**Micro position servo for radio-controlled models**

**Who needs it and why**
- Builders of small model helicopters, drones and robots need a light servo that turns a control horn to a commanded angle and holds it there.
- We make components on our own lines. At this volume we can pay for dedicated tooling, but hand work on each unit must stay short.

**Business targets**
- 50,000 a year.
- Factory cost, assembled and tested: at most US$5.

**Fit in the host**
- Drops from above into an opening of 23.6 x 12.6 mm. Two 2 mm screws, 29 mm apart, hold it.
- At most 37 mm long without the lead, 23 mm deep below the mounting face and 14 mm high above it.
- Mass: at most 14 g.
- Takes the common 21-tooth horn, 4.9 mm across, held by a 2 mm tapping screw.

**Performance**
- Stall torque 0.226 N m at 6 V.
- Working torque 0.075 N m, which lifts 0.75 kg on a 10 mm horn.
- Speed 500°/s at 6 V, unloaded.
- Commanded travel 120°. A lost signal or a knock must not drive it past a safe angle.

**Electrical**
- Supply 4.8 to 6.0 V, at most 1 A per servo.
- Command pulses of 1 to 2 ms at 50 Hz.
- Three-core lead with a three-way plug, contacts 2.54 mm apart.

**Duty and environment**
- Short, frequent moves with pauses between them.
- A jammed control surface must not burn the servo out.
- -10 to 50 °C.
- IP42: safe from wires over 1 mm thick and from dripping water.

The designer's answer:

## What the horn asks of a 12 mm wide drive

At stall, a 10 mm horn pulls sideways with 0.226 / 0.010 = 22.6 N. At 500°/s the output turns at 83 rpm. A motor that fits beside the output and above a circuit board is a flat-sided can of 8 x 10 x 12 mm, which gives 1.8 mN m at stall and 20,500 rpm free at 6 V.

With a 200:1 reduction and an assumed 75% efficiency:

- Torque: 0.0018 x 200 x 0.75 = 0.27 N m, against 0.226 needed.
- Speed: 20,500 / 200 = 102.5 rpm, or 615°/s, against 500 needed.

The surplus torque is a danger to the teeth, so the controller limits the motor to 0.63 A, which corresponds to 0.226 N m.

## Four meshes on two axes

The motor stands upright at one end and the output at the other, with a fixed pin between them. The wheels alternate between the pin and the output axis, so only an even number of meshes ends at the output. Two would need 14:1 each. Four give 48/9 x 48/12 x 30/10 x 25/8 = 200.

| Choice | Taken | Alternative | Why it loses |
|---|---|---|---|
| Train | four stages, two axes | three stages, one more axis | With the last stage still at 3.125:1, the others need 8:1. Eight teeth driving 64 at module 0.2 means a 12.8 mm wheel, wider than the opening |
| Motor | upright | lying | Its shaft needs a right-angle mesh, which must be set for depth |
| Wheels | moulded plastic | cut metal | Stronger, but four cut wheels strain the US$5 target |
| Angle sensor | carbon potentiometer | magnet and sensing chip | No wear, but dearer |
| Lower output support | moulded bush | second ball bearing | The bush sees only about 8 MPa at stall, so the bearing's cost buys little |
| Middle of the case | aluminium | plastic | Plastic keeps the heat round the motor |

The pin stands 6.0 mm from the output and 5.7 mm from the motor. The largest wheel is 9.9 mm over its tips. In a gear room 10.2 mm wide, a 12.3 mm case keeps walls of about 1 mm.

## The last pair of teeth

The last mesh carries 0.226 / 0.00455 = 50 N. With a face of 3.9 mm, module 0.35 and a form factor of 0.49, the pinion's root sees 50 / (3.9 x 0.35 x 0.49), about 75 MPa. Acetal would yield there. Glass-filled nylon breaks at about 110 MPa when damp and about 80 MPa at 50 °C. In nylon the nominal margin would be 1.5 at room temperature and little when hot. At the root notch the estimate is 115 MPa, which would leave no margin, and at 50 °C it is well past what nylon bears. The current limit can't cure that at full stall torque, so the third gear is moulded in carbon-filled PEEK, which bears about 200 MPa at 50 °C: 200 / 115 = 1.7. So is the second gear: its pinion carries 0.226 / 3.125 / 0.0045 = 16 N, which makes 16 / (2.0 x 0.3 x 0.44) = 61 MPa, or 93 MPa at the notch, and filled PBT bears only about 100 MPa at 50 °C. The PEEK adds next to no mass; its wear, its strength in teeth this small and its price against US$5 have to be checked. The output gear's teeth carry the same 50 N and need it too, but it breaks at under 2% stretch, and a 1.5 mm shaft in that gear's smallest bore, 1.445 mm, asks 3.8%. A bore never smaller than the shaft would leave only the ribs on its flat to grip. The output gear is therefore still nylon, and misses the stall torque, until a bore is worked out that neither cracks nor slips. Dry nylon breaks at about 3.5%, so the smallest bore can crack it too, and its limits must change even for nylon. The first gear's acetal pinion carries 5 N, which makes 5 / (1.2 x 0.2 x 0.45) = 46 MPa; that is near its yield at 50 °C. With the notch, 46 x 115/75 = 71 MPa, it is past the 65 MPa or so at which acetal yields even at room temperature, so this gear must become PEEK too, which it isn't yet in the model. At working torque the stress is a third as high.

The output wheel is a sector. A rib in the top cover meets its two broad end teeth 75° each way, outside the 60° commanded. The contact is 0.69 x 3.9 = 2.7 mm², so stall puts 50 / 2.7 = 19 MPa on it.

## Keeping the horn's pull off the sensor

The output gear and spline are one moulding. A 5 x 8 x 2 ball bearing carries it in the cover's turret. Below, it is pressed on a 1.5 mm shaft that runs in the deck's bush, 11.3 mm under the bearing.

| Worst load at stall | Bearing | Bush |
|---|---|---|
| Horn, 22.6 N, 4.15 mm above the bearing | 31 N | 8 N |
| Last mesh, 55 N with its separating force | 40 N | 15 N |
| Worst sum of each: both pulls the same way for the bearing, opposed for the bush | 71 N | 23 N |

The second gear's loads on this shaft partly cancel the last mesh's, so I leave them out. At the output gear's underside the bush's load bends the shaft with 23 x 6.3 = 145 N mm. Its section modulus is 0.33 mm³, so the stress is about 440 MPa. That calls for hardened steel.

A push on the horn goes through the shaft's collar into the deck. A pull goes through the bearing into the turret, after 0.1 mm of float. The potentiometer's rotor floats 0.2 mm each way, so neither reaches it.

## A jammed surface and 0.35 W

The motor's resistance is 6 / 0.75 = 8 ohm. At 0.63 A it makes 3.2 W of heat, too much to hold. After 1 s of stall the controller falls back to the working torque: 0.63 x 0.075 / 0.226 = 0.21 A, which makes 0.35 W.

The can is bedded in soft heat-conducting silicone in a cradle of the aluminium case. The case's 930 mm² of side wall sheds about 0.0093 W/K in still air, at 10 W/m²K, so it settles about 38 K above its surroundings. In 50 °C air that is 88 °C, and bare metal that hot burns a finger at a touch. The controller therefore reads a thermistor on the board, under the motor, and cuts the current further as the case warms; this costs torque in a long hold, and the threshold has to be set by test.

## What each piece is made from

At 50,000 a year, moulds and an extrusion die pay for themselves, and they keep hand work short.

| Piece | Material | Process | What it asks of the shape |
|---|---|---|---|
| Middle case | aluminium 6063-T6 | extruded, sawn, milled, anodised | one section throughout; the deck's seat and the chamfers are cut afterwards |
| Top and bottom covers | PC-ABS | moulded | 0.5° draft, most walls near 1 mm |
| Gear deck | PBT-GF30 | moulded | bush, pin socket and motor seat formed in one mould half, to hold the centres |
| First gear | acetal | moulded, reamed | rounded roots, sunk gate |
| Second gear | PEEK-CF30 | moulded, reamed | the same |
| Third gear | PEEK-CF30 | moulded, reamed | the same |
| Output gear | PA6-GF30 | moulded | cored underneath |
| Motor pinion | brass C360 | drawn pinion wire, drilled, parted off | constant tooth section |
| Potentiometer shaft | stainless steel 420 | headed, hardened, ground | one collar |
| Control board | FR4 | etched and populated | holes for tags and pins |
| Insulating pad, label | PET film | die cut | flat outline |

The motor, potentiometer, bearing, 1.2 x 13 mm gear pin, four 1.2 x 20 mm screws and the lead with its plug are bought.

## Board and lead

The 0.8 mm board lies under the motor. Two motor tags and three sensor pins are soldered straight into it, which saves loose wires. The lead's three 1.2 mm cores leave through a notch at the lower seam. A ridge leaves them 1.0 mm there, so a tug is taken before the solder.

## Closing it, and opening it again

1. Bond the motor to the deck and press on its pinion. Bond in the potentiometer and insert its shaft.
2. Press this drive into the middle case, with silicone on the can.
3. Stick the insulating pad on the board, solder the lead to it, then solder the board to the tags and pins.
4. Insert the gear pin and stack the first, second and third gears on their axes, with grease.
5. Press the bearing on the output gear, and the gear on its shaft.
6. Fit the top cover, lay the lead in its notch and fit the bottom cover.
7. Drive the four screws from below, test the travel and stick on the label.

The screws also let an owner reach a stripped wheel. The output gear comes off first and may draw its shaft out with it, and the other wheels on the shaft's collar; the shaft's flats restore the angle to the sensor.

## Check against the brief

| Target | Verdict |
|---|---|
| 50,000 a year | not shown: moulds and an extrusion die suit the number, but the bonding, soldering and screwing by hand have still to be timed |
| US$5 | not costed; moulded wheels, a single ball bearing, the potentiometer and the sawn extrusion serve it, and PEEK, in two gears now and in all four once the stall torque is met, works against it |
| Opening, screws | met for the body, 23.2 x 12.3 mm, and the holes, 2.6 mm at 29 mm; to be tested for the lead, which leaves by the end and must be tipped in first |
| 37 mm long, 23 below, 14 above | met: 33, 20.1 and 12.2 mm |
| 14 g | to be tested: about 12 g without the lead's cores and the board's components, which add over 1 g; the cores weigh about 0.7 g per 100 mm, so their length has to be set |
| Horn | met: 21 teeth, 4.9 mm, pilot for a 2 mm screw; the screw's grip is to be tested once the output gear, now nylon, can be PEEK |
| Stall torque | missed with the output gear's nylon teeth: the motor suffices, but they share the last mesh, where the root notch sees 115 MPa, and bear about 110 MPa at room temperature and 80 MPa at 50 °C; the third gear's PEEK has a margin of 1.7, to be tested in teeth this small; the first gear's acetal yields at its notch |
| Working torque | met for a single short move: motor needs 0.5 mN m; root stress about 25 MPa, or 115/3 = 38 MPa at the notch, against nylon's 80 at 50 °C; its fatigue has to be worked out for a number of moves that the buyer must give; a long hold in hot air gets less, and how long it must last is an open question to the buyer |
| 500°/s | to be tested: 615°/s without friction; at 500°/s the motor has 1.8 x (1 - 500/615) = 0.34 mN m left for drag |
| 120°, safe limit | 120° met, with stops 150° apart; their strength in a knock is to be tested, as is the controller's resting of the motor when the signal is lost; the buyer must confirm that 75° each way is safe |
| 4.8 to 6 V, 1 A | to be tested: 0.75 A at stall, but a reversal at full speed could draw 1.5 A without the limit |
| Pulses, plug | plug met: three contacts, 2.54 mm apart; pulse response to be tested with the controller's program |
| Short, frequent moves | to be tested: wear of the plastic teeth and the carbon track |
| Jam | to be tested: it relies on that program and on the thermistor, without which the case may reach 88 °C in 50 °C air |
| -10 to 50 °C | missed at 50 °C by the output gear's nylon teeth and the first gear's acetal pinion at stall; to be tested: the PEEK teeth at stall and a hot case at 50 °C, stiff grease at -10 °C |
| IP42 | to be tested: a greased 0.1 mm gap at the output and plain seams, no rubber seal |

Three weak spots remain. A hard knock on the horn can strip the output gear's nylon teeth, or the third gear's PEEK ones, which give less before they break. Lost motion at the output is estimated at 1.2° to 1.8°, still to be measured. What knock it must survive, and how much lost motion is allowed, we have yet to learn from the buyer. The bearing's static rating must be confirmed for 71 N.

Besides the costing, the timing, the tests and the buyer's answers still open above, four things hold up its release. For the stall torque they are a PEEK output gear with a bore to suit and a PEEK first gear, neither of which the model that follows has, and the trial of the other two PEEK gears. For the fingers of whoever frees a jam it is the thermistor's threshold. The model shows the board bare, so the thermistor stands only in its notes on the circuit.

design.py (build123d, millimetres) builds the pieces and their assembly, and ends with product, the parts list, where each made piece names the folder of its shop programs. Its other words: bodies: what moves as one, the first standing still; joins: how the copies of a body hold; joints: a tree, each at 0 in the pose drawn; couples: gears, screws, belts and cables; cables: drawn only; order: each copy with the way it comes from, and how far; show: about six seconds of the product at work; part_of: the larger machine; yearly: how many are made in a year; spec: the ratings, loads, sizes and flows of such a product; drives: what moves each axis; tools: tool points with their payload; tolerances: datums, sizes and fits that matter, by piece. Part 1 of 2:

FILE: design.py
"""Kpower micro servo: aluminium middle case, four spur stages with plastic wheels, one ball bearing."""

from collections import namedtuple
from math import acos, atan2, cos, degrees, hypot, pi, prod, radians, sin, tan

from build123d import *


# ---- Case. x runs along it with the output at the -x end; levels are heights above the base.
CASE_L, CASE_W, CASE_R = 23.2, 12.3, 0.8
WALL = 1.0
DRAFT = 0.5  # degrees
EDGE_R, ROOT_R = 0.3, 0.15
LEAD_IN, BORE_LEAD_IN = 0.3, 0.15
SEAM_CHAMFER = 0.15  # on both ends of the middle case
SLIP_FIT, SEAT_FIT = 0.02, 0.05  # play on the diameter
BORE_BAND, SEAT_BAND = 0.035, 0.05  # plus or minus, on moulded bores and seats
CRUSH, FINE_CRUSH, CRUSH_R = 0.05, 0.03, 0.2  # interferences and radius of the crush ribs
BOTTOM_H, MIDDLE_H = 4.7, 13.3
SEAM_Z = BOTTOM_H + MIDDLE_H
SCREW_D, SCREW_L, SCREW_HEAD_D, SCREW_HEAD_H = 1.2, 20, 2.3, 1.0
SCREW_INSET = 1.7
SCREW_X, SCREW_Y = CASE_L / 2 - SCREW_INSET, CASE_W / 2 - SCREW_INSET
SCREWS = [(sx * SCREW_X, sy * SCREW_Y) for sx in (-1, 1) for sy in (-1, 1)]

# ---- Gear train, 200:1. Shift, addendum and foot (where the flank meets the round root, under the pitch circle) are in modules.
# Contact ratios are 1.33, 1.54, 1.43 and 1.26; at stall the roots of stages 3 and 4 bear up to 75 MPa, about 115 at the notch.
Teeth = namedtuple("Teeth", "count shift addendum foot")
Stage = namedtuple("Stage", "module pinion wheel")
STAGE_1 = Stage(0.2, Teeth(9, 0.5, 0.9, 0.35), Teeth(48, -0.5, 1.0, 1.1))
STAGE_2 = Stage(0.2, Teeth(12, 0.45, 1.0, 0.4), Teeth(48, -0.45, 1.1, 1.15))
STAGE_3 = Stage(0.3, Teeth(10, 0.35, 1.0, 0.35), Teeth(30, -0.35, 1.0, 0.9))
STAGE_4 = Stage(0.35, Teeth(8, 0.45, 0.85, 0.35), Teeth(25, 0.28, 1.05, 0.4))  # its shifts spread it to the centres of stages 2 and 3
PRESSURE_ANGLE = 20
BACKLASH = 0.1  # modules
OUTPUT_X = -5.5
PIN_X = OUTPUT_X + STAGE_2.module * (STAGE_2.pinion.count + STAGE_2.wheel.count) / 2
MOTOR_X = PIN_X + STAGE_1.module * (STAGE_1.pinion.count + STAGE_1.wheel.count) / 2
FACE_1, FACE_2, FACE_3, FACE_4 = 0.8, 1.2, 2.0, 3.9  # widths of the wheels
WHEEL_GAP, END_PLAY = 0.2, 0.05
RUN_PLAY, BUSH_PLAY = 0.03, 0.04  # on the diameter, in the gears' reamed bores and in the deck's moulded bush
GEAR_1_Z = 17.0
GEAR_2_Z = GEAR_1_Z + FACE_1 + WHEEL_GAP
GEAR_3_Z = GEAR_2_Z + FACE_2 + WHEEL_GAP
OUTPUT_Z = GEAR_3_Z + FACE_3 + WHEEL_GAP
SHOULDER_H = 0.1  # keeps the bearing's outer ring off the output wheel
BEARING_FLOAT = 0.1  # under the turret's shoulder, so that closing the cover can't clamp the output
BEARING_Z = OUTPUT_Z + FACE_4 + SHOULDER_H
CEILING_Z = BEARING_Z + BEARING_FLOAT
GATE_X, GATE_POCKET_D, GATE_POCKET_DEPTH, GATE_FLOOR = 2.8, 1.6, 0.45, 0.5  # keeps the gate's scar off the next wheel
PIN_D, PIN_L, PIN_Z = 1.2, 13, 14.8
PINION_L, PINION_Z, PINION_BORE = 1.8, 16.85, 0.99  # a light press fit on the motor shaft

# ---- Output gear
SPLINE_TEETH, SPLINE_D, SPLINE_ROOT_D = 21, 4.9, 4.4  # 21T micro servo horn
SPLINE_Z, SPLINE_TOP_Z, SPLINE_CHAMFER, SPLINE_CHAMFER_H = 29.2, 32.3, 0.3, 0.6
HORN_PILOT_D = 1.6  # for the horn's 2 mm tapping screw
HORN_PILOT_DEPTH = 5.3
JOURNAL_RIBS, SHOULDER_D = 7, 5.7
HUB_D, RIM_D, CORING_DEPTH = 3.6, 6.0, 2.8
TRAVEL, STOP_ANGLE = 60, 75  # degrees each way: commanded, and to the stops
END_TOOTH, BLANK_R = 6, 4.0  # the sector's broad last tooth each way, and the wheel's radius beyond it
STOP_RIB_R, STOP_RIB_ANGLE = 4.15, 22  # the top cover's rib that the last teeth meet
BEARING_BORE, BEARING_D, BEARING_W = 5, 8, 2  # MR85
JOURNAL_D = BEARING_BORE - SEAT_FIT
INNER_RING_D, OUTER_RING_BORE = 6.0, 6.1

# ---- Potentiometer shaft: the output's lower journal. Its collar and the deck's bush take thrust and side load off the sensor.
SHAFT_D, SHAFT_L, SHAFT_Z = 1.5, 14.4, 11.7
SHAFT_FLAT, SHAFT_FLAT_L, SHAFT_CHAMFER = 1.15, 2.6, 0.15  # the same at both ends
COLLAR_D, COLLAR_T, COLLAR_Z = 2.5, 0.5, 16.3
HUB_BORE = SHAFT_D - 0.02  # the output gear's light press fit
FLAT_RIB_PITCH = 0.7  # of the output gear's two crush ribs on the flat

# ---- Top cover; its heights are above the seam
TAB_L, TAB_Z, TAB_T = 33, 2.1, 2.7
TAB_HOLE_D, TAB_HOLE_PITCH = 2.6, 29
SKIRT_STEP_X, SKIRT_STEP = 10.7, 0.12  # under the tabs the skirt's ends are set in
RIDGE_X, RIDGE_H, SLOPE, BACK_SLOPE, BLEND_R = -6.0, 8.3, 12, 15, 15
BACK_WALL_X, BACK_WALL_LEAN = -11.3, 2
TURRET_D, TURRET_H, TURRET_EDGE_R, TURRET_HOLE_D = 11.8, 10.8, 0.5, 5.5
DISH_D, DISH_DEPTH = 8.5, 0.1
BOSS_D, BOSS_H, BOSS_EDGE_R = 5.2, 9.4, 0.4
TIP_D, TIP_H, TIP_EDGE_R = 2.4, 11.0, 0.2
GATE_D, GATE_WELL_D, GATE_WELL_DEPTH = 1.0, 1.6, 0.1
LABEL_X, RECESS_L, RECESS_W, RECESS_R, RECESS_DEPTH = 6.7, 6.8, 10.0, 0.8, 0.25
LABEL_MARGIN, LABEL_T = 0.25, 0.2
ROOF_T = 1.2
ROOM_R, WHEEL_ROOM_R = 5.1, 5.05  # round-ended gear room
PINION_ROOM_D, PIN_SOCKET_DEPTH = 4.1, 2.3
RACE_RELIEF_D, RACE_RELIEF_DEPTH = 6.8, 0.1  # clears the bearing's inner ring
GREASE_GAP, GREASE_LIP_DEPTH = 0.1, 0.2  # a lip down in the turret's hole; grease in its gap keeps out drips
KEY_RIB_T, KEY_RIB_Y = 0.9, 4.35  # two ribs that the ends of the deck's spigot bear on
SCREW_PILOT_D, SCREW_PILOT_DEPTH = 0.95, 3.8

# ---- Middle case and gear deck
BORE_W, BORE_L = CASE_W - 2 * WALL, CASE_L - 2 * WALL
BAY_X = -(BORE_L - BORE_W) / 2
CHANNEL_W, CRADLE_X, CRADLE_PLAY, PROFILE_R = 1.4, 2.0, 0.1, 0.4
SEAT_L, SEAT_W, SEAT_R, SEAT_DEPTH = 21.4, 10.5, 1.5, 2.0
DECK_Z = SEAM_Z - SEAT_DEPTH
DECK_T, DECK_PLAY, DECK_NOTCH_D = 0.8, 0.08, 1.6
DECK_RIB_X, DECK_RIB_Y = 8.3, 2.9  # crush ribs that hold the deck in its seat
SPIGOT_H, SPIGOT_T, SPIGOT_PLAY, SPIGOT_X = 0.8, 0.85, 0.04, 4.5  # round the motor's end of the gear room
LUG_L, RIM_GAP = 1.4, 0.3  # the two lugs between the wheels, and the room under the second wheel
PIN_BOSS_D, BUSH_D, BUSH_Z, COLLAR_ROOM_D = 2.9, 3.6, 14.3, 2.8
REST_D, REST_ANGLE = 4.4, 240  # the second gear's thrust face
WELL_WALL, WELL_DEPTH, WELL_LEDGE_D = 0.8, 1.6, 7.0
GATE_POST_X, GATE_POST_D = -0.45, 1.3
NOSE_RIBS = 6  # crush ribs that centre the motor
FENCE_L, FENCE_T, FENCE_H = 4.8, 0.8, 1.5  # clocks the motor by its flat

# ---- Motor, flat-sided 8 x 10 x 12 can
MOTOR_D, MOTOR_FLATS, MOTOR_L = 10, 8, 12
NOSE_D, NOSE_H, TAIL_D, TAIL_H, MOTOR_SHAFT_D = 4.0, 0.7, 3.0, 0.7, 1.0
TAG_Y, TAG_W, TAG_T, TAG_L = 3.0, 0.8, 0.3, 1.8
TAG_BOSS_D, TAG_BOSS_H = 1.8, 0.2  # of the plastic end bell
ROTOR_D, ROTOR_L = 6.0, 7.0

# ---- Potentiometer, with a hollow rotor and three long pins
POT_D, POT_H, POT_Z = 8.0, 2.6, 11.4
POT_ANGLE = 220  # degrees of track
POT_KEY_W, POT_KEY_DEPTH = 1.2, 0.6
POT_HUB_D, POT_GRIP, POT_FLOAT = 2.8, 0.02, 0.2  # its rotor grips the flat lightly, and floats this far each way along the axis
WIPER_D, WIPER_T = 6.0, 0.8
POT_TAIL_L, POT_TAIL_W, POT_TAIL_T = 5.2, 5.0, 0.5  # the track's end, clear of the scar of the deck's gate
POT_PIN_X, POT_PIN_PITCH, POT_PIN_D, POT_PIN_L = 4.7, 1.8, 0.5, 9.2

# ---- Bottom cover, board and lead
RELIEF, RELIEF_H, RELIEF_R, RELIEF_EDGE_R = 3.0, 1.2, 1.2, 0.5
TRAY_WALL = 1.1
MOTOR_ROOM, MOTOR_ROOM_DEPTH = 0.25, 0.9  # round and under the motor's end
SCREW_HOLE_D, SCREW_BOSS_D, SCREW_BOSS_DROP = 1.4, 3.3, 1.0
RIB_T, RIB_RISE, RIB_PLAY, RIB_CHAMFER, LEDGE_W, LEDGE_GAP = 1.1, 0.6, 0.08, 0.2, 0.5, 0.2
SIDE_RIB_X, END_RIB_Y = 0.9, 2.55
BOARD_L, BOARD_W, BOARD_T, BOARD_CORNER = 17.5, 9.4, 0.8, 2.0
BOARD_WAIST, BOARD_NOTCH_L, BOARD_PLAY = 8.2, 1.7, 0.3  # between the side ribs
TAG_HOLE_D, POT_HOLE_D, TAIL_SLOT_W = 1.0, 0.7, 3.3
LEAD_PAD_X, LEAD_PAD_PITCH = -7.25, 1.45
PAD_X, PAD_L, PAD_W, PAD_R, PAD_T = 3.3, 2.4, 8.0, 0.5, 0.15  # under the rim of the motor's can
BOARD_Z = DECK_Z - MOTOR_L - TAG_BOSS_H - BOARD_T  # soldered up against the motor's end bell
CORE_D = 1.2  # 26 AWG servo lead
NOTCH_W, NOTCH_H, PINCH_H = 3.9, 1.3, 0.3  # a round ridge in the notch squeezes the lead by a sixth
PLUG_L, PLUG_W, PLUG_T, PLUG_PITCH = 14, 7.9, 2.6, 2.54  # JR servo plug
PLUG_X, PLUG_Y = -17.5, 11

ON_BASE = (Align.CENTER, Align.CENTER, Align.MIN)
ON_TOP = (Align.CENTER, Align.CENTER, Align.MAX)


def polar(radius, angle):
    return radius * cos(radians(angle)), radius * sin(radians(angle))


def lead_in(d, way=1, size=LEAD_IN):
    """The cone that chamfers the mouth of a hole of diameter d, which runs up (1) or down (-1) from the origin."""
    return Solid.make_cone(d / 2 + size, d / 2, size, Plane((0, 0, 0), z_dir=(0, 0, way)))


def tip_radius(module, gear):
    return module * (gear.count / 2 + gear.shift + gear.addendum)


def gear_outline(module, gear, first=0.0):
    """Involute teeth with fully rounded roots, thinned by half the backlash, with one tooth at the angle `first`."""
    alpha = radians(PRESSURE_ANGLE)
    pitch_r = module * gear.count / 2
    base_r, foot_r, tip_r = pitch_r * cos(alpha), pitch_r - module * gear.foot, tip_radius(module, gear)
    thickness = module * (pi / 2 + 2 * gear.shift * tan(alpha) - BACKLASH / 2)
    step = 360 / gear.count

    def half_angle(r):
        roll = acos(min(base_r / r, 1))
        return degrees(thickness / (2 * pitch_r) + tan(alpha) - alpha - tan(roll) + roll)

    radii = [tip_r + (foot_r - tip_r) * k / 7 for k in range(8)]
    with BuildLine(mode=Mode.PRIVATE) as tooth:
        for side in (-1, 1):
            flank = Spline(*[polar(r, side * half_angle(r)) for r in radii])
        ThreePointArc(*[polar(tip_r, side * half_angle(tip_r)) for side in (-1, 0, 1)])
        TangentArc(flank @ 1, polar(foot_r, step - half_angle(foot_r)), tangent=flank % 1)
    return Face(Wire([edge.rotate(Axis.Z, first + k * step) for k in range(gear.count) for edge in tooth.edges()]))


def wheel_outline(stage):
    """A stage's wheel, with a tooth toward +x."""
    return gear_outline(stage.module, stage.wheel)


def pinion_outline(stage):
    """A stage's pinion, with a gap toward -x."""
    return gear_outline(stage.module, stage.pinion, 180 + 180 / stage.pinion.count)


def sector(r0, r1, angle):
    """Part of a ring, centred on -x."""
    spots = (180 - angle / 2, 180, 180 + angle / 2)
    with BuildSketch(mode=Mode.PRIVATE) as outline:
        with BuildLine():
            for r in (r0, r1):
                ThreePointArc(*[polar(r, a) for a in spots])
            for a in spots[::2]:
                Line(polar(r0, a), polar(r1, a))
        make_face()
    return outline.sketch


def gear_room(inset=0.0):
    """The plan of the top cover's hollow, which the deck's spigots follow."""
    with BuildSketch(mode=Mode.PRIVATE) as outline:
        SlotCenterToCenter(-2 * OUTPUT_X, 2 * (ROOM_R - inset))
    return outline.sketch


def case_bore():
    """The void of the extrusion: the electronics bay, the motor's cradle and four open screw channels."""
    flat_x = MOTOR_X + MOTOR_FLATS / 2 + CRADLE_PLAY
    with BuildSketch(mode=Mode.PRIVATE) as outline:
        with Locations((BAY_X, 0), (MOTOR_X, 0)):
            Circle(BORE_W / 2)
        with Locations(((BAY_X + CRADLE_X) / 2, 0)):
            Rectangle(CRADLE_X - BAY_X, BORE_W)
        with Locations((flat_x, 0)):
            Rectangle(MOTOR_D, BORE_W, align=(Align.MIN, Align.CENTER), mode=Mode.SUBTRACT)
        for x, y in SCREWS:
            centre = MOTOR_X if x > 0 else BAY_X
            with Locations(((x + centre) / 2, y / 2)):
                SlotCenterToCenter(hypot(x - centre, y), CHANNEL_W, rotation=degrees(atan2(y, x - centre)))
        corners = [v for v in outline.vertices() if abs(v.X - CRADLE_X) < 0.01]
        mouths = [v for v in outline.vertices() if abs(v.X - flat_x) > 0.01 and any(CHANNEL_W * 0.55 < hypot(v.X - x, v.Y - y) < CHANNEL_W * 1.1 for x, y in SCREWS)]
        fillet(corners + mouths, PROFILE_R)
    return outline.sketch


def motor_outline(play=0.0):
    """The section of the motor's can, with play all round."""
    with BuildSketch(mode=Mode.PRIVATE) as outline:
        Circle(MOTOR_D / 2 + play)
        Rectangle(MOTOR_FLATS + 2 * play, CASE_W, mode=Mode.INTERSECT)
    return outline.sketch


def roof_height(x):
    return RIDGE_H - (x - RIDGE_X) * tan(radians(SLOPE))


def roof_plane(x, depth=0.0):
    """The top cover's long slope at x, sunk by depth."""
    return Plane(Location((x, 0, roof_height(x)), (0, SLOPE, 0))).offset(-depth)


def make_top_cover():
    """Origin: the middle of the rim."""
    tab_top, lean = TAB_Z + TAB_T, TAB_Z * tan(radians(DRAFT))
    foot_x = RIDGE_X + (RIDGE_H - tab_top) / tan(radians(SLOPE))
    eave_h = RIDGE_H - (RIDGE_X - BACK_WALL_X) * tan(radians(BACK_SLOPE))
    eave_x = BACK_WALL_X + (eave_h - tab_top) * tan(radians(BACK_WALL_LEAN))
    ceiling = CEILING_Z - SEAM_Z

    with BuildPart() as room:
        extrude(gear_room(), amount=RIDGE_H, taper=DRAFT)
        split(bisect_by=roof_plane(0, ROOF_T), keep=Keep.BOTTOM)
        with Locations((OUTPUT_X, 0, tab_top)):
            Box(CASE_L, CASE_W, RIDGE_H, align=(Align.MAX, Align.CENTER, Align.MIN), mode=Mode.SUBTRACT)
        with BuildSketch():
            with Locations((OUTPUT_X, 0)):
                Circle(WHEEL_ROOM_R + ceiling * tan(radians(DRAFT)) / 2)
            with Locations((PIN_X, 0)):
                Circle(PINION_ROOM_D / 2)
        extrude(amount=ceiling, taper=DRAFT)
        with BuildSketch():
            with Locations((SPIGOT_X - SPIGOT_PLAY - KEY_RIB_T / 2, 0)), GridLocations(0, 2 * KEY_RIB_Y + CASE_W, 1, 2):
                Rectangle(KEY_RIB_T, CASE_W)
        extrude(amount=RIDGE_H, taper=-DRAFT, mode=Mode.SUBTRACT)

    with BuildPart() as cove:  # the blend at the turret's foot
        with BuildSketch(roof_plane(OUTPUT_X)):
            Rectangle(CASE_L, CASE_L)
        extrude(amount=-ROOF_T)
        with BuildSketch(Plane.XY.offset(tab_top - WALL)):
            with Locations((OUTPUT_X, 0)):
                Circle(TURRET_D / 2)
        extrude(amount=RIDGE_H + WALL - tab_top + 2 * WALL, taper=DRAFT)
        fillet(cove.edges(Select.NEW).sort_by(Axis.Z)[-1], ROOT_R)
        with Locations((OUTPUT_X, 0, tab_top)):
            Box(TURRET_D / 2 + WALL, CASE_W - 3 * EDGE_R, RIDGE_H - tab_top, align=(Align.MIN, Align.CENTER, Align.MIN), mode=Mode.INTERSECT)

    with BuildPart() as cover:
        # Tabs and roof
        with BuildSketch(Plane.XY.offset(TAB_Z)):
            RectangleRounded(TAB_L, CASE_W - 2 * lean, CASE_R)
        extrude(amount=RIDGE_H, taper=DRAFT)
        with BuildSketch(Plane.XZ) as side:
            Polygon((-TAB_L, 0), (TAB_L, 0), (TAB_L, tab_top), (foot_x, tab_top), (RIDGE_X, RIDGE_H), (eave_x, eave_h), (BACK_WALL_X, tab_top), (-TAB_L, tab_top), align=None)
            fillet(side.vertices().sort_by_distance((foot_x, tab_top))[0], BLEND_R)
        extrude(amount=CASE_W, both=True, mode=Mode.INTERSECT)
        upper = cover.edges().filter_by(lambda e: min(v.Z for v in e.vertices()) > tab_top - 0.01)
        fillet(upper.filter_by(lambda e: abs(e.center().Y) > 1 or abs(e.center().X) > CASE_L / 2 or abs(e.center().X - eave_x) < 0.01), EDGE_R)
        # Skirt
        with BuildSketch():
            RectangleRounded(CASE_L, CASE_W - 2 * SKIRT_STEP, CASE_R)
        extrude(amount=TAB_Z, taper=-DRAFT)
        with BuildSketch():
            Rectangle(2 * SKIRT_STEP_X, CASE_W)
        extrude(amount=TAB_Z, taper=DRAFT)
        # Pin boss and its tip, each blended at the foot, and the turret
        for x, d, h, r in ((PIN_X, BOSS_D, BOSS_H, BOSS_EDGE_R), (PIN_X, TIP_D, TIP_H, TIP_EDGE_R), (OUTPUT_X, TURRET_D, TURRET_H, TURRET_EDGE_R)):
            with BuildPart() as drum:
                with BuildSketch(Plane.XY.offset(tab_top - WALL)):
                    with Locations((x, 0)):
                        Circle(d / 2)
                extrude(amount=h - tab_top + WALL, taper=DRAFT)
                fillet(drum.edges().group_by(Axis.Z)[-1], r)
            if x == PIN_X:
                fillet(cover.edges(Select.NEW).filter_by(GeomType.LINE, reverse=True), ROOT_R)
        add(cove.part)
        with Locations((OUTPUT_X, 0, TURRET_H)):
            Cylinder(DISH_D / 2, DISH_DEPTH, align=ON_TOP, mode=Mode.SUBTRACT)
            Cylinder(TURRET_HOLE_D / 2, DISH_DEPTH + GREASE_LIP_DEPTH, align=ON_TOP, mode=Mode.SUBTRACT)
            Cylinder(JOURNAL_D / 2 + GREASE_GAP, TURRET_H, align=ON_TOP, mode=Mode.SUBTRACT)
        with BuildSketch(Plane.XY.offset(TIP_H)):
            with Locations((PIN_X, 0)):
                Circle(GATE_WELL_D / 2)
                Circle(GATE_D / 2, mode=Mode.SUBTRACT)
        extrude(amount=-GATE_WELL_DEPTH, mode=Mode.SUBTRACT)
        # Label recess and mounting holes
        with BuildSketch(roof_plane(LABEL_X, RECESS_DEPTH)):
            RectangleRounded(RECESS_L, RECESS_W, RECESS_R)
        extrude(amount=2 * RECESS_DEPTH, taper=-SLOPE - 3, mode=Mode.SUBTRACT)
        with GridLocations(TAB_HOLE_PITCH, 0, 2, 1):
            Cylinder(TAB_HOLE_D / 2, RIDGE_H, align=ON_BASE, mode=Mode.SUBTRACT)
        # Gear room, bearing seat, pin socket and screw pilots
        add(room.part, mode=Mode.SUBTRACT)
        with Locations((OUTPUT_X, 0, ceiling)):
            Cylinder((BEARING_D + SEAT_FIT) / 2, BEARING_W, align=ON_BASE, mode=Mode.SUBTRACT)
            add(lead_in(BEARING_D + SEAT_FIT), mode=Mode.SUBTRACT)
            Cylinder(RACE_RELIEF_D / 2, BEARING_W + RACE_RELIEF_DEPTH, align=ON_BASE, mode=Mode.SUBTRACT)
        with Locations((PIN_X, 0, ceiling)):
            Cylinder((PIN_D + SLIP_FIT) / 2, PIN_SOCKET_DEPTH, align=ON_BASE, mode=Mode.SUBTRACT)
            add(lead_in(PIN_D + SLIP_FIT), mode=Mode.SUBTRACT)
        with Locations(*SCREWS):
            Cylinder(SCREW_PILOT_D / 2, SCREW_PILOT_DEPTH, align=ON_BASE, mode=Mode.SUBTRACT)
        # Stop rib, beside the output wheel and wholly outside the bearing's seat
        with BuildSketch(Plane.XY.offset(OUTPUT_Z - SEAM_Z)):
            with Locations((OUTPUT_X, 0)):
                add(sector(STOP_RIB_R, ROOM_R + WHEEL_GAP, STOP_RIB_ANGLE))
        extrude(amount=CEILING_Z - OUTPUT_Z + LEAD_IN, taper=-DRAFT)
    return cover.part


def make_label():
    with BuildPart() as label:
        with BuildSketch():
            RectangleRounded(RECESS_L - 2 * LABEL_MARGIN, RECESS_W - 2 * LABEL_MARGIN, RECESS_R - LABEL_MARGIN)
        extrude(amount=LABEL_T)
    return label.part


def make_middle_case():
    """Origin: the middle of the lower end."""
    with BuildPart() as case:
        with BuildSketch():
            RectangleRounded(CASE_L, CASE_W, CASE_R)
            add(case_bore(), mode=Mode.SUBTRACT)
        extrude(amount=MIDDLE_H)
        chamfer([edge for end in case.faces().filter_by(Plane.XY) for edge in end.outer_wire().edges()], SEAM_CHAMFER)
        # The lead meets no sharp edge
        with Locations((BAY_X, 0)):
            add(lead_in(BORE_W), mode=Mode.SUBTRACT)
        # Seat of the gear deck
        with BuildSketch(Plane.XY.offset(MIDDLE_H)):
            RectangleRounded(SEAT_L, SEAT_W, SEAT_R)
        extrude(amount=-SEAT_DEPTH, mode=Mode.SUBTRACT)
        with BuildSketch(Plane.XY.offset(MIDDLE_H)):
            RectangleRounded(SEAT_L + 2 * LEAD_IN, SEAT_W + 2 * LEAD_IN, SEAT_R + LEAD_IN)
        extrude(amount=-LEAD_IN, taper=45, mode=Mode.SUBTRACT)
    return case.part


def make_gear_deck():
    """Origin: the middle of the face that lies on the case's ledges."""
    well_ledge, pad_top, socket_floor = POT_Z + POT_H - DECK_Z, GEAR_1_Z - END_PLAY - DECK_Z, PIN_Z - DECK_Z
    spigot_top, lug_x = SEAT_DEPTH + SPIGOT_H, (OUTPUT_X + PIN_X) / 2
    with BuildPart() as deck:
        # A rim, of which a spigot and two lugs are left standing to set the top cover to the deck
        extrude(gear_room(SPIGOT_PLAY), amount=spigot_top)
        chamfer(deck.edges().group_by(Axis.Z)[-1], LEAD_IN)
        # Plate, held in its seat by crush ribs, and at its corners by the top cover
        with BuildSketch():
            RectangleRounded(SEAT_L - 2 * DECK_PLAY, SEAT_W - 2 * DECK_PLAY, SEAT_R)
            with GridLocations(2 * DECK_RIB_X, SEAT_W + 2 * (CRUSH - CRUSH_R), 2, 2):
                Circle(CRUSH_R)
            with GridLocations(SEAT_L + 2 * (CRUSH - CRUSH_R), 2 * DECK_RIB_Y, 2, 2):
                Circle(CRUSH_R)
            with Locations(*SCREWS):
                Circle(DECK_NOTCH_D / 2, mode=Mode.SUBTRACT)
        extrude(amount=SEAT_DEPTH)
        # Room for the first wheel, with a lead-in on the spigot's ends, and for the second
        with BuildSketch(Plane.XY.offset(DECK_T)):
            add(gear_room(SPIGOT_PLAY + SPIGOT_T))
            with Locations((PIN_X, 0)):
                Circle(ROOM_R)
        extrude(amount=spigot_top, mode=Mode.SUBTRACT)
        with BuildSketch(Plane.XZ):
            Polygon((lug_x + LUG_L / 2, DECK_T), (SPIGOT_X, DECK_T), (SPIGOT_X, spigot_top - LEAD_IN), (SPIGOT_X + LEAD_IN, spigot_top), (lug_x + LUG_L / 2, spigot_top), align=None)
        extrude(amount=CASE_W, both=True, mode=Mode.SUBTRACT)
        with BuildSketch(Plane.XY.offset(GEAR_2_Z - RIM_GAP - DECK_Z)):
            with Locations((OUTPUT_X, 0)):
                Circle(ROOM_R)
                for angle in (0, 90):
                    Rectangle(PIN_X - OUTPUT_X - LUG_L, CASE_W - WALL, rotation=angle)
        extrude(amount=spigot_top, mode=Mode.SUBTRACT)
        # Well of the potentiometer, open below, with a post for the gate
        with BuildSketch():
            with Locations((OUTPUT_X, 0)):
                Circle(POT_D / 2 + WELL_WALL + SEAT_FIT)
        extrude(amount=well_ledge - WELL_DEPTH, taper=DRAFT)
        with BuildSketch():
            with Locations((GATE_POST_X, 0)):
                Circle(GATE_POST_D / 2)
        extrude(amount=well_ledge - WELL_DEPTH, taper=DRAFT)
        with BuildSketch(Plane.XY.offset(well_ledge)):
            with Locations((OUTPUT_X, 0)):
                add(pot_outline(SEAT_FIT))
        extrude(amount=-WELL_DEPTH, mode=Mode.SUBTRACT)
        with Locations((OUTPUT_X, 0, well_ledge - WELL_DEPTH)):
            add(lead_in(POT_D + SEAT_FIT), mode=Mode.SUBTRACT)
            Cylinder(WELL_LEDGE_D / 2, WELL_DEPTH - well_ledge, align=ON_BASE, mode=Mode.SUBTRACT)
        # Bush of the potentiometer shaft, the seat of its collar, and the rest of the second gear
        with Locations((OUTPUT_X, 0)):
            Cylinder(BUSH_D / 2, DECK_Z - BUSH_Z, align=ON_TOP)
        with BuildSketch(Plane.XY.offset(DECK_T)):
            with Locations((OUTPUT_X, 0)):
                add(sector(COLLAR_ROOM_D / 2, REST_D / 2, REST_ANGLE))
        extrude(amount=GEAR_2_Z - END_PLAY - DECK_Z - DECK_T, dir=(0, 0, 1))
        with Locations((OUTPUT_X, 0, COLLAR_Z - DECK_Z)):
            Cylinder(COLLAR_ROOM_D / 2, spigot_top, align=ON_BASE, mode=Mode.SUBTRACT)
            Cylinder((SHAFT_D + BUSH_PLAY) / 2, COLLAR_Z - BUSH_Z, align=ON_TOP, mode=Mode.SUBTRACT)
            add(lead_in(SHAFT_D + BUSH_PLAY, -1, BORE_LEAD_IN), mode=Mode.SUBTRACT)
        # Fence and seat of the motor
        with Locations((MOTOR_X - MOTOR_FLATS / 2 - SLIP_FIT - FENCE_T / 2, 0)):
            Box(FENCE_T, FENCE_L, FENCE_H, align=ON_TOP)
        with BuildSketch():
            with Locations((MOTOR_X, 0)):
                Circle((NOSE_D + SEAT_FIT) / 2)
                with PolarLocations(NOSE_D / 2 - FINE_CRUSH + CRUSH_R, NOSE_RIBS):
                    Circle(CRUSH_R, mode=Mode.SUBTRACT)
        extrude(amount=DECK_T, mode=Mode.SUBTRACT)
        with Locations((MOTOR_X, 0)):
            add(lead_in(NOSE_D - 2 * FINE_CRUSH, size=BORE_LEAD_IN), mode=Mode.SUBTRACT)
        # Boss of the gear pin
        with Locations((PIN_X, 0, pad_top)):
            Cylinder(PIN_BOSS_D / 2, pad_top - socket_floor + WELL_WALL, align=ON_TOP)
            Cylinder((PIN_D + SLIP_FIT) / 2, pad_top - socket_floor, align=ON_TOP, mode=Mode.SUBTRACT)
            add(lead_in(PIN_D + SLIP_FIT, -1, BORE_LEAD_IN), mode=Mode.SUBTRACT)
    return deck.part


def make_bottom_cover():
    """Origin: the middle of the base."""
    with BuildPart() as room:
        with BuildSketch(Plane.XY.offset(BOTTOM_H)):
            RectangleRounded(CASE_L - 2 * TRAY_WALL, CASE_W - 2 * TRAY_WALL, CASE_R)
        extrude(amount=WALL - BOTTOM_H, taper=DRAFT)
        # Steps over the corner reliefs, and screw bosses
        for reach, r, top in ((RELIEF + WALL, RELIEF_R + WALL, RELIEF_H + WALL), (SCREW_INSET + SCREW_BOSS_D / 2, SCREW_BOSS_D / 2, BOTTOM_H - SCREW_BOSS_DROP)):
            with BuildSketch(Plane.XY.offset(top)):
                with GridLocations(CASE_L, CASE_W, 2, 2):
                    RectangleRounded(2 * reach, 2 * reach, r)
            extrude(amount=-top, taper=-DRAFT, mode=Mode.SUBTRACT)

    with BuildPart() as cover:
        with BuildSketch(Plane.XY.offset(BOTTOM_H)):
            RectangleRounded(CASE_L, CASE_W, CASE_R)
        extrude(amount=-BOTTOM_H, taper=DRAFT)
        # Corner reliefs for the screw heads
        with BuildSketch():
            with GridLocations(CASE_L, CASE_W, 2, 2):
                RectangleRounded(2 * RELIEF, 2 * RELIEF, RELIEF_R)
        extrude(amount=RELIEF_H, mode=Mode.SUBTRACT)
        fillet(cover.edges().filter_by(lambda e: 0 < e.center().Z < RELIEF_H - EDGE_R and max(abs(e.center().X) - CASE_L / 2, abs(e.center().Y) - CASE_W / 2) > -EDGE_R), RELIEF_EDGE_R)
        fillet(cover.edges().group_by(Axis.Z)[0], EDGE_R)
        add(room.part, mode=Mode.SUBTRACT)
        # Four ribs: their ledges catch the board in a knock, and their tips enter the middle case
        for inset, top in ((-BOARD_PLAY, BOTTOM_H + RIB_RISE), (LEDGE_W, BOARD_Z - LEDGE_GAP)):
            with BuildSketch(Plane.XY.offset(WALL)):
                with Locations((SIDE_RIB_X, 0)):
                    Rectangle(RIB_T, BORE_W + WALL)
                with Locations((-(BORE_L + WALL) / 2, 0)), GridLocations(0, 2 * END_RIB_Y, 1, 2):
                    Rectangle(BOARD_W / 2, RIB_T, align=(Align.MIN, Align.CENTER))
                Rectangle(BOARD_L - 2 * inset, BOARD_WAIST - 2 * inset, mode=Mode.SUBTRACT)
            extrude(amount=top - WALL, taper=DRAFT)
        with BuildSketch(Plane.XY.offset(BOTTOM_H)):
            Rectangle(CASE_L, CASE_W)
            SlotOverall(BORE_L - 2 * RIB_PLAY, BORE_W - 2 * RIB_PLAY, mode=Mode.SUBTRACT)
        extrude(amount=RIB_RISE, mode=Mode.SUBTRACT)
        chamfer(cover.edges().group_by(Axis.Z)[-1], RIB_CHAMFER)
        # Relief for the motor's end
        with BuildSketch(Plane.XY.offset(BOTTOM_H)):
            with Locations((MOTOR_X, 0)):
                add(motor_outline(MOTOR_ROOM))
        extrude(amount=-MOTOR_ROOM_DEPTH, mode=Mode.SUBTRACT)
        # Screw holes, and the notch that pinches the lead
        with Locations(*SCREWS):
            Cylinder(SCREW_HOLE_D / 2, BOTTOM_H, align=ON_BASE, mode=Mode.SUBTRACT)
        with BuildSketch(Plane.XZ):
            with Locations(((WALL - CASE_L) / 2, BOTTOM_H - NOTCH_H)):
                Rectangle(2 * WALL, NOTCH_H, align=(Align.CENTER, Align.MIN))
                Circle(PINCH_H, mode=Mode.SUBTRACT)
        extrude(amount=NOTCH_W / 2, both=True, mode=Mode.SUBTRACT)
    return cover.part


def gate_depth(face):
    """Of the gate's pocket in a wheel of this width."""
    return min(GATE_POCKET_DEPTH, face - GATE_FLOOR)


def compound_gear(wheel_stage, face, pinion_stage, height, shaft_d):
    """A wheel with the next stage's pinion on top. Origin: the middle of the underside."""
    with BuildPart() as gear:
        extrude(wheel_outline(wheel_stage), amount=face, dir=(0, 0, 1))
        extrude(pinion_outline(pinion_stage), amount=height, dir=(0, 0, 1))
        Cylinder((shaft_d + RUN_PLAY) / 2, height, align=ON_BASE, mode=Mode.SUBTRACT)
        add(lead_in(shaft_d + RUN_PLAY, size=BORE_LEAD_IN), mode=Mode.SUBTRACT)
        with Locations((GATE_X, 0)):
            Cylinder(GATE_POCKET_D / 2, gate_depth(face), align=ON_BASE, mode=Mode.SUBTRACT)
    return gear.part


def make_first_gear():
    return compound_gear(STAGE_1, FACE_1, STAGE_2, GEAR_3_Z - GEAR_1_Z - END_PLAY, PIN_D)


def make_second_gear():
    return compound_gear(STAGE_2, FACE_2, STAGE_3, OUTPUT_Z - GEAR_2_Z - 2 * END_PLAY, SHAFT_D)


def make_third_gear():
    return compound_gear(STAGE_3, FACE_3, STAGE_4, CEILING_Z - GEAR_3_Z - 2 * END_PLAY, PIN_D)


def make_motor_pinion():
    with BuildPart() as pinion:
        extrude(pinion_outline(STAGE_1), amount=PINION_L, dir=(0, 0, 1))
        Cylinder(PINION_BORE / 2, PINION_L, align=ON_BASE, mode=Mode.SUBTRACT)
    return pinion.part


def d_hole(d, grip=0.0):
    """A hole of diameter d for either end of the potentiometer shaft, which grips its flat by so much."""
    with BuildSketch(mode=Mode.PRIVATE) as outline:
        Circle(d / 2)
        with Locations((SHAFT_FLAT - grip - SHAFT_D / 2, 0)):
            Rectangle(SHAFT_D, SHAFT_D, align=(Align.MIN, Align.CENTER), mode=Mode.SUBTRACT)
    return outline.sketch


def make_potentiometer_shaft():
    """Origin: the middle of the lower end."""
    with BuildPart() as shaft:
        Cylinder(SHAFT_D / 2, SHAFT_L, align=ON_BASE)
        chamfer(shaft.edges().filter_by(GeomType.CIRCLE), SHAFT_CHAMFER)
        with Locations((0, 0, COLLAR_Z - SHAFT_Z)):
            Cylinder(COLLAR_D / 2, COLLAR_T, align=ON_BASE)
        with Locations(*[(SHAFT_FLAT - SHAFT_D / 2, 0, z) for z in (0, SHAFT_L)]):
            Box(SHAFT_D, SHAFT_D, 2 * SHAFT_FLAT_L, align=(Align.MIN, Align.CENTER, Align.CENTER), mode=Mode.SUBTRACT)
    return shaft.part


def make_output_gear():
    """Origin: the middle of the wheel's underside."""
    spline_z, top, grip = SPLINE_Z - OUTPUT_Z, SPLINE_TOP_Z - OUTPUT_Z, SHAFT_Z + SHAFT_L - OUTPUT_Z
    step = 360 / SPLINE_TEETH
    tooth = ((SPLINE_ROOT_D, -0.42), (SPLINE_D, -0.12), (SPLINE_D, 0.12), (SPLINE_ROOT_D, 0.42))  # diameter, share of the pitch
    with BuildPart() as gear:
        # Spline, with a lead-in for the horn
        with BuildSketch(Plane.XY.offset(spline_z)):
            Polygon(*[polar(d / 2, (k + share) * step) for k in range(SPLINE_TEETH) for d, share in tooth], align=None)
        extrude(amount=top - spline_z)
        with Locations((0, 0, top)):
            Cone(SPLINE_D / 2 - SPLINE_CHAMFER + top * SPLINE_CHAMFER / SPLINE_CHAMFER_H, SPLINE_D / 2 - SPLINE_CHAMFER, top, align=ON_TOP, mode=Mode.INTERSECT)
        Cylinder(JOURNAL_D / 2, spline_z, align=ON_BASE)
        # Crush ribs and shoulder for the bearing
        with PolarLocations(BEARING_BORE / 2 + CRUSH - CRUSH_R, JOURNAL_RIBS):
            Cylinder(CRUSH_R, BEARING_Z + BEARING_W - OUTPUT_Z, align=ON_BASE)
        Cylinder(SHOULDER_D / 2, BEARING_Z - OUTPUT_Z, align=ON_BASE)
        # The wheel is a sector, whose two broad last teeth meet the top cover's stop rib over their whole width
        with BuildSketch():
            add(wheel_outline(STAGE_4))
            add(sector(BLANK_R, tip_radius(STAGE_4.module, STAGE_4.wheel), 360 - 2 * END_TOOTH * 360 / STAGE_4.wheel.count))
            add(sector(BLANK_R, ROOM_R, 2 * STOP_ANGLE + STOP_RIB_ANGLE), mode=Mode.SUBTRACT)
        extrude(amount=FACE_4, dir=(0, 0, 1))
        # Coring
        with BuildSketch():
            Circle(RIM_D / 2)
            Circle(HUB_D / 2, mode=Mode.SUBTRACT)
        extrude(amount=CORING_DEPTH, mode=Mode.SUBTRACT)
        # The potentiometer's shaft bottoms in its bore: a round pilot, then a flat whose crush ribs take out the play
        Cylinder(HUB_BORE / 2, grip - SHAFT_FLAT_L + WHEEL_GAP, align=ON_BASE, mode=Mode.SUBTRACT)
        add(lead_in(HUB_BORE), mode=Mode.SUBTRACT)
        with BuildSketch():
            add(d_hole(HUB_BORE))
            with Locations((SHAFT_FLAT - SHAFT_D / 2 - CRUSH + CRUSH_R, 0)), GridLocations(0, FLAT_RIB_PITCH, 1, 2):
                Circle(CRUSH_R, mode=Mode.SUBTRACT)
        extrude(amount=grip, mode=Mode.SUBTRACT)
        with Locations((0, 0, top)):
            Cylinder(HORN_PILOT_D / 2, HORN_PILOT_DEPTH, align=ON_TOP, mode=Mode.SUBTRACT)
    return gear.part


def board_corners():
    """The board's edge: cut corners for the screw bosses, and a notch for each side rib."""
    x, y, slant = BOARD_L / 2, BOARD_W / 2, (BOARD_W - BOARD_WAIST) / 2
    left, right = SIDE_RIB_X - BOARD_NOTCH_L / 2, SIDE_RIB_X + BOARD_NOTCH_L / 2
    side = [(x, y - BOARD_CORNER), (x - BOARD_CORNER, y), (right + slant, y), (right, y - slant), (left, y - slant), (left - slant, y), (BOARD_CORNER - x, y), (-x, y - BOARD_CORNER)]
    return side + [(u, -v) for u, v in reversed(side)]


def make_board():
    with BuildPart() as board:
        with BuildSketch():
            Polygon(*board_corners(), align=None)
            with Locations((MOTOR_X, -TAG_Y), (MOTOR_X, TAG_Y)):
                Circle(TAG_HOLE_D / 2, mode=Mode.SUBTRACT)
            with Locations((OUTPUT_X + POT_PIN_X, 0)), GridLocations(0, POT_PIN_PITCH, 1, 3):
                Circle(POT_HOLE_D / 2, mode=Mode.SUBTRACT)
            with Locations((MOTOR_X + MOTOR_D / 2, 0)):
                SlotCenterToCenter(MOTOR_D, TAIL_SLOT_W, mode=Mode.SUBTRACT)  # for the motor's tail
        extrude(amount=BOARD_T)
    return board.part


def make_insulating_pad():
    with BuildPart() as pad:
        with BuildSketch():
            RectangleRounded(PAD_L, PAD_W, PAD_R)
        extrude(amount=PAD_T)
    return pad.part


# ---- Bought parts


def make_motor():
    """Can, end bell and tags. Origin: the middle of the front face."""
    with BuildPart() as motor:
        extrude(motor_outline(), amount=-MOTOR_L)
        fillet(motor.edges().filter_by(Axis.Z, reverse=True), EDGE_R)
        Cylinder(NOSE_D / 2, NOSE_H, align=ON_BASE)
        chamfer(motor.edges().group_by(Axis.Z)[-1], BORE_LEAD_IN)
        with Locations((0, 0, -MOTOR_L)):
            Cylinder(TAIL_D / 2, TAIL_H, align=ON_TOP)
            with GridLocations(0, 2 * TAG_Y, 1, 2):
                Cylinder(TAG_BOSS_D / 2, TAG_BOSS_H, align=ON_TOP)
                Box(TAG_W, TAG_T, TAG_L, align=ON_TOP)
        with Locations((0, 0, NOSE_H)):
            Cylinder(MOTOR_SHAFT_D / 2 + SLIP_FIT, NOSE_H + MOTOR_L + END_PLAY, align=ON_TOP, mode=Mode.SUBTRACT)
        with Locations((0, 0, -WALL)):
            Cylinder(ROTOR_D / 2 + 0.2, ROTOR_L + 2 * END_PLAY, align=ON_TOP, mode=Mode.SUBTRACT)
    return motor.part


def make_motor_rotor():
    with BuildPart() as rotor:
        with Locations((0, 0, -MOTOR_L)):
            Cylinder(MOTOR_SHAFT_D / 2, MOTOR_L + PINION_Z + PINION_L - DECK_Z, align=ON_BASE)
        chamfer(rotor.edges().group_by(Axis.Z)[-1], BORE_LEAD_IN)
        with Locations((0, 0, -WALL - END_PLAY)):
            Cylinder(ROTOR_D / 2, ROTOR_L, align=ON_TOP)
    return rotor.part


def pot_outline(play=0.0):
    """The potentiometer's body with its keyway, and so the deck's well with its key."""
    with BuildSketch(mode=Mode.PRIVATE) as outline:
        Circle((POT_D + play) / 2)
        with Locations((-POT_D / 2, 0)):
            Rectangle(2 * POT_KEY_DEPTH - play, POT_KEY_W - play, mode=Mode.SUBTRACT)
    return outline.sketch


def make_potentiometer():
    """Origin: the middle of the underside."""
    with BuildPart() as pot:
        extrude(pot_outline(), amount=POT_H)
        chamfer(pot.edges().group_by(Axis.Z)[-1].filter_by(GeomType.CIRCLE), BORE_LEAD_IN)
        Box(POT_TAIL_L, POT_TAIL_W, POT_TAIL_T, align=(Align.MIN, Align.CENTER, Align.MIN))
        Cylinder(POT_HUB_D / 2 + 2 * SEAT_FIT, POT_H, align=ON_BASE, mode=Mode.SUBTRACT)
        with Locations((0, 0, POT_H / 2)):
            Cylinder(WIPER_D / 2 + 0.2, WIPER_T + 2 * POT_FLOAT, mode=Mode.SUBTRACT)
        with Locations((POT_PIN_X, 0)), GridLocations(0, POT_PIN_PITCH, 1, 3):
            Cylinder(POT_PIN_D / 2, POT_PIN_L, align=ON_TOP)
        chamfer(pot.edges().group_by(Axis.Z)[0], BORE_LEAD_IN)
    return pot.part


def make_potentiometer_rotor():
    with BuildPart() as rotor:
        Cylinder(POT_HUB_D / 2, POT_H, align=ON_BASE)
        with Locations((0, 0, POT_H / 2)):
            Cylinder(WIPER_D / 2, WIPER_T)
        extrude(d_hole(SHAFT_D, POT_GRIP), amount=POT_H, mode=Mode.SUBTRACT)
        with Locations((0, 0, POT_H)):
            add(lead_in(SHAFT_D, -1, BORE_LEAD_IN), mode=Mode.SUBTRACT)
    return rotor.part


def bearing_ring(bore, outside):
    with BuildPart() as ring:
        Cylinder(outside / 2, BEARING_W, align=ON_BASE)
        Cylinder(bore / 2, BEARING_W, align=ON_BASE, mode=Mode.SUBTRACT)
        chamfer(ring.edges().filter_by(GeomType.CIRCLE), 0.1)
    return ring.part


def make_bearing_inner():
    return bearing_ring(BEARING_BORE, INNER_RING_D)


def make_bearing_outer():
    return bearing_ring(OUTER_RING_BORE, BEARING_D)


def make_gear_pin():
    with BuildPart() as pin:
        Cylinder(PIN_D / 2, PIN_L, align=ON_BASE)
        chamfer(pin.edges().filter_by(GeomType.CIRCLE), PIN_D / 10)
    return pin.part


def make_case_screw():
    """Origin: under the head; the shank points to -z."""
    point = 0.8 * SCREW_D
    with BuildPart() as screw:
        with BuildSketch(Plane.XZ) as half:
            Polygon((0, -SCREW_L), (SCREW_D / 10, -SCREW_L), (SCREW_D / 2, point - SCREW_L), (SCREW_D / 2, 0), (SCREW_HEAD_D / 2, 0), (SCREW_HEAD_D / 2, SCREW_HEAD_H), (0, SCREW_HEAD_H), align=None)
            fillet(half.vertices().sort_by_distance((SCREW_HEAD_D / 2, SCREW_HEAD_H))[0], SCREW_HEAD_H / 2)
        revolve(axis=Axis.Z)
        with BuildSketch(Plane.XY.offset(SCREW_HEAD_H)):
            for angle in (0, 90):
                Rectangle(SCREW_D, SCREW_D / 4, rotation=angle)
        extrude(amount=-SCREW_HEAD_H / 2, mode=Mode.SUBTRACT)
    return screw.part


def make_plug():
    """Three-way socket housing. Origin: the lower edge of the face where the lead enters; it points to +y."""
    with BuildPart() as plug:
        Box(PLUG_W, PLUG_L, PLUG_T, align=(Align.CENTER, Align.MIN, Align.MIN))
        chamfer(plug.edges().filter_by(Axis.Y).group_by(Axis.Z)[-1], 0.5)  # keys it in the receiver
        with GridLocations(PLUG_PITCH, 0, 3, 1):
            with Locations((0, PLUG_L, PLUG_T / 2)):
                Box(0.9, PLUG_L, 0.9, mode=Mode.SUBTRACT)
            with Locations((0, 0, PLUG_T / 2)):
                Box(1.6, 2, 1.6, mode=Mode.SUBTRACT)
            with Locations((0, PLUG_L / 2 - 2, PLUG_T)):
                Box(1.4, 2.5, 0.6, mode=Mode.SUBTRACT)
    return plug.part

if __name__ == "__main__":
    screw = make_case_screw()
    assembly = Compound(children=[
        Location((0, 0, BOTTOM_H)) * make_middle_case(),  # Middle case-1
        Location((0, 0, SEAM_Z)) * make_top_cover(),  # Top cover-1
        Location((0, 0, 0)) * make_bottom_cover(),  # Bottom cover-1
        Location((0, 0, SEAM_Z)) * roof_plane(LABEL_X, RECESS_DEPTH).location * make_label(),  # Label-1
        Location((0, 0, DECK_Z)) * make_gear_deck(),  # Gear deck-1
        Location((PIN_X, 0, PIN_Z)) * make_gear_pin(),  # Gear pin-1
        Location((MOTOR_X, 0, DECK_Z)) * make_motor(),  # Motor-1
        Location((MOTOR_X, 0, DECK_Z)) * make_motor_rotor(),  # Motor rotor-1
        Location((MOTOR_X, 0, PINION_Z)) * make_motor_pinion(),  # Motor pinion-1
        Location((PIN_X, 0, GEAR_1_Z)) * make_first_gear(),  # First gear-1
        Location((OUTPUT_X, 0, GEAR_2_Z)) * make_second_gear(),  # Second gear-1
        Location((PIN_X, 0, GEAR_3_Z)) * make_third_gear(),  # Third gear-1
        Location((OUTPUT_X, 0, OUTPUT_Z)) * make_output_gear(),  # Output gear-1
        Location((OUTPUT_X, 0, BEARING_Z)) * make_bearing_inner(),  # Bearing inner ring-1
        Location((OUTPUT_X, 0, BEARING_Z)) * make_bearing_outer(),  # Bearing outer ring-1
        Location((OUTPUT_X, 0, POT_Z)) * make_potentiometer(),  # Potentiometer-1
        Location((OUTPUT_X, 0, POT_Z)) * make_potentiometer_rotor(),  # Potentiometer rotor-1
        Location((OUTPUT_X, 0, SHAFT_Z)) * make_potentiometer_shaft(),  # Potentiometer shaft-1
        Location((0, 0, BOARD_Z)) * make_board(),  # Control board-1
        Location((PAD_X, 0, BOARD_Z + BOARD_T)) * make_insulating_pad(),  # Insulating pad-1
        *[Location((x, y, RELIEF_H), (180, 0, 0)) * screw for x, y in SCREWS],  # Case screw
        Location((PLUG_X, PLUG_Y, 0)) * make_plug(),  # Plug-1
    ])

UP, DOWN = [0, 0, 1], [0, 0, -1]
STALL_TORQUE, WORKING_TORQUE, SPEED = 0.226, 0.075, 500  # N m, N m and degrees a second, at 6 V
VOLTS, MOTOR_RPM, MOTOR_TORQUE = 6, 20500, 0.0018  # the motor runs free at this speed, and stalls at this many N m
RATIO = prod(stage.wheel.count / stage.pinion.count for stage in (STAGE_1, STAGE_2, STAGE_3, STAGE_4))
EFFICIENCY = 0.75  # of the greased train and the bridge
MOTOR_UNIT = f"brushed DC motor 1012 flat can, {VOLTS} V 0.75 A stall, {MOTOR_RPM} rpm, {1000 * MOTOR_TORQUE:g} mN m"
POT_UNIT = f"servo potentiometer 5 kOhm carbon, {POT_D:g} mm, {POT_ANGLE} degrees, hollow rotor for a {SHAFT_D} D shaft, long pins"
BEARING_UNIT = "ball bearing MR85 5x8x2"
LEAD_Z = BOTTOM_H - (NOTCH_H - PINCH_H) / 2


def lead_core(k, colour):
    """One core of the lead, from its pad through the notch to the plug; k is -1, 0 or 1."""
    bend_x = -CASE_L / 2 - WALL
    bend_r = bend_x - PLUG_X
    return {"d": CORE_D, "finish": colour, "through": [
        ["case", [LEAD_PAD_X, k * LEAD_PAD_PITCH, BOARD_Z + BOARD_T + CORE_D / 2], [-1, 0, 0]],
        ["case", [-BORE_L / 2, k * CORE_D, LEAD_Z], [-1, 0, 0]],
        ["case", [bend_x, k * CORE_D, LEAD_Z], [-1, 0, 0]],
        ["case", [PLUG_X + k * CORE_D, bend_r, LEAD_Z - CORE_D], [0, 1, -0.25]],
        ["case", [PLUG_X + k * PLUG_PITCH, PLUG_Y + 1.5, PLUG_T / 2], [0, 1, 0]]]}


def mesh(follows, drive, stage, between):
    return {"follows": follows, "drive": drive, "ratio": -stage.wheel.count / stage.pinion.count, "between": between}


def held(x, z, d, band):
    """A bore that the moulder holds to plus or minus band, by sizing its core pin after the first shots."""
    return {"at": [x, 0, z], "d": d, "size": [-band, band]}


def reamed(z, d):
    """A gear's bore, reamed so that its play can't open the mesh."""
    return {"at": [0, 0, z], "d": d, "size": [0, 0.015]}


product = {
    "name": "Kpower micro RC servo",
    "yearly": 50000,
    "part_of": "radio-controlled model or small robot",
    "pieces": {
        "Middle case": {"folder": "middle_case", "material": "aluminium 6063-T6", "finish": "matt silver anodised aluminium"},
        "Top cover": {"folder": "top_cover", "material": "PC-ABS", "finish": "#2c2c31 plastic"},
        "Bottom cover": {"folder": "bottom_cover", "material": "PC-ABS", "finish": "#2c2c31 plastic"},
        "Label": {"folder": "label", "material": "PET", "finish": "black plastic"},
        "Gear deck": {"folder": "gear_deck", "material": "PBT-GF30", "finish": "black plastic"},
        "Motor pinion": {"folder": "motor_pinion", "material": "brass C360", "finish": "brass"},
        "First gear": {"folder": "first_gear", "material": "acetal (POM)", "finish": "white plastic"},
        "Second gear": {"folder": "second_gear", "material": "PEEK-CF30", "finish": "#26262a plastic"},
        "Third gear": {"folder": "third_gear", "material": "PEEK-CF30", "finish": "#26262a plastic"},
        "Output gear": {"folder": "output_gear", "material": "PA6-GF30", "finish": "#26262a plastic"},
        "Potentiometer shaft": {"folder": "potentiometer_shaft", "material": "stainless steel 420", "finish": "steel"},
        "Control board": {"folder": "control_board", "material": "FR4", "finish": "green"},
        "Insulating pad": {"folder": "insulating_pad", "material": "PET", "finish": "white plastic"},
        "Gear pin": {"bought": f"hardened and ground dowel pin {PIN_D} x {PIN_L}", "material": "bearing steel 100Cr6", "finish": "steel", "grams": 0.11},
        "Case screw": {"bought": f"TAPPING {SCREW_D}x{SCREW_L}", "finish": "blackened steel"},
        "Motor": {"bought": MOTOR_UNIT, "material": "steel", "finish": "zinc steel", "grams": 2.7},
        "Motor rotor": {"bought": MOTOR_UNIT, "material": "steel", "finish": "steel", "grams": 0.8},
        "Potentiometer": {"bought": POT_UNIT, "material": "plastic", "finish": "green plastic", "grams": 0.35},
        "Potentiometer rotor": {"bought": POT_UNIT, "material": "plastic", "finish": "white plastic", "grams": 0.05},
        "Bearing inner ring": {"bought": BEARING_UNIT, "material": "bearing steel 100Cr6", "finish": "steel", "grams": 0.1},
        "Bearing outer ring": {"bought": BEARING_UNIT, "material": "bearing steel 100Cr6", "finish": "steel", "grams": 0.2},
        "Plug": {"bought": "servo power and signal lead 26 AWG with JR plug, 3-way 2.54 mm, 6 V 3 A", "material": "plastic", "finish": "black plastic", "grams": 0.35},
    },
    "bodies": {
        "case": ["Middle case-1"],
        "output": ["Output gear-1", "Bearing inner ring-1", "Potentiometer shaft-1", "Potentiometer rotor-1"],
        "third gear": ["Third gear-1"],
        "second gear": ["Second gear-1"],
        "first gear": ["First gear-1"],
        "rotor": ["Motor rotor-1", "Motor pinion-1"],
    },
    "joins": [  # the bearing's outer ring slides in the turret, and the gear pin is shut in between its two sockets
        ["Motor pinion-1", "Motor rotor-1", "press"],
        ["Gear deck-1", "Middle case-1", "press"],  # on the deck's crush ribs
        ["Potentiometer-1", "Gear deck-1", "glue"],
        ["Bearing inner ring-1", "Output gear-1", "press"],  # on the journal's crush ribs
        ["Output gear-1", "Potentiometer shaft-1", "press"],  # the two crush ribs on its flat take out the play
        ["Potentiometer rotor-1", "Potentiometer shaft-1", "press"],
        ["Motor-1", "Gear deck-1", "glue"],  # on the bench, before the deck goes into the case
        ["Motor-1", "Middle case-1", "glue"],  # a soft heat-conducting silicone, which lets the drive be pushed out again
        ["Control board-1", "Motor-1", "solder"],
        ["Control board-1", "Potentiometer-1", "solder"],
        ["Insulating pad-1", "Control board-1", "glue"],
        ["Label-1", "Top cover-1", "glue"],
    ],
    "joints": [
        {"name": "output", "type": "hinge", "on": "case", "moves": "output", "at": [OUTPUT_X, 0, BEARING_Z + BEARING_W / 2], "axis": UP, "range": [-TRAVEL, TRAVEL]},  # as commanded; the sector meets the stop rib at STOP_ANGLE
        {"name": "third gear", "type": "hinge", "on": "case", "moves": "third gear", "at": [PIN_X, 0, GEAR_3_Z + FACE_3], "axis": UP},
        {"name": "second gear", "type": "hinge", "on": "case", "moves": "second gear", "at": [OUTPUT_X, 0, GEAR_2_Z + FACE_2], "axis": UP},  # it runs on the sensor's shaft, which turns with the output
        {"name": "first gear", "type": "hinge", "on": "case", "moves": "first gear", "at": [PIN_X, 0, GEAR_1_Z + FACE_1], "axis": UP},
        {"name": "rotor", "type": "hinge", "on": "case", "moves": "rotor", "at": [MOTOR_X, 0, DECK_Z], "axis": UP},
    ],
    "couples": [  # teeth, bores, the shaft's collar and the room over the bearing are greased
        mesh("third gear", "output", STAGE_4, ["Third gear-1", "Output gear-1"]),
        mesh("second gear", "third gear", STAGE_3, ["Second gear-1", "Third gear-1"]),
        mesh("first gear", "second gear", STAGE_2, ["First gear-1", "Second gear-1"]),
        mesh("rotor", "first gear", STAGE_1, ["Motor pinion-1", "First gear-1"]),
    ],
    "drives": [{"joint": "output", "by": ["Motor-1", "Motor rotor-1"], "rated": WORKING_TORQUE, "peak": STALL_TORQUE, "speed": SPEED, "brake": False}],
    "tools": [{"on": "Output gear-1", "at": [OUTPUT_X, 0, SPLINE_TOP_Z], "payload_kg": 0.75}],
    # Rails: 4.8 to 6 V, 1 A from the host, on the lead's red and brown cores to J1; 3.3 V, 10 mA from the regulator U2.
    # Motor: from the 1.8 A H-bridge U3, through its two tags in the board (M1). U1 reads the supply at R2 and R3, and limits the drive
    # to the stall torque (0.63 A) at any supply; after 1 s of stall it falls back to the working torque (0.2 A).
    # It also reads the thermistor RT1, on the board under the motor, and cuts the current further as the case warms.
    # Potentiometer: across 3.3 V, its wiper to the converter of the controller U1, through its three pins in the board (RV1).
    # Command: 1 to 2 ms pulses on the orange core to U1. There is no brake or stop button: the bridge rests when the pulses cease.
    "cables": [
        lead_core(-1, "brown plastic"), lead_core(0, "red plastic"), lead_core(1, "orange plastic"),
    ],
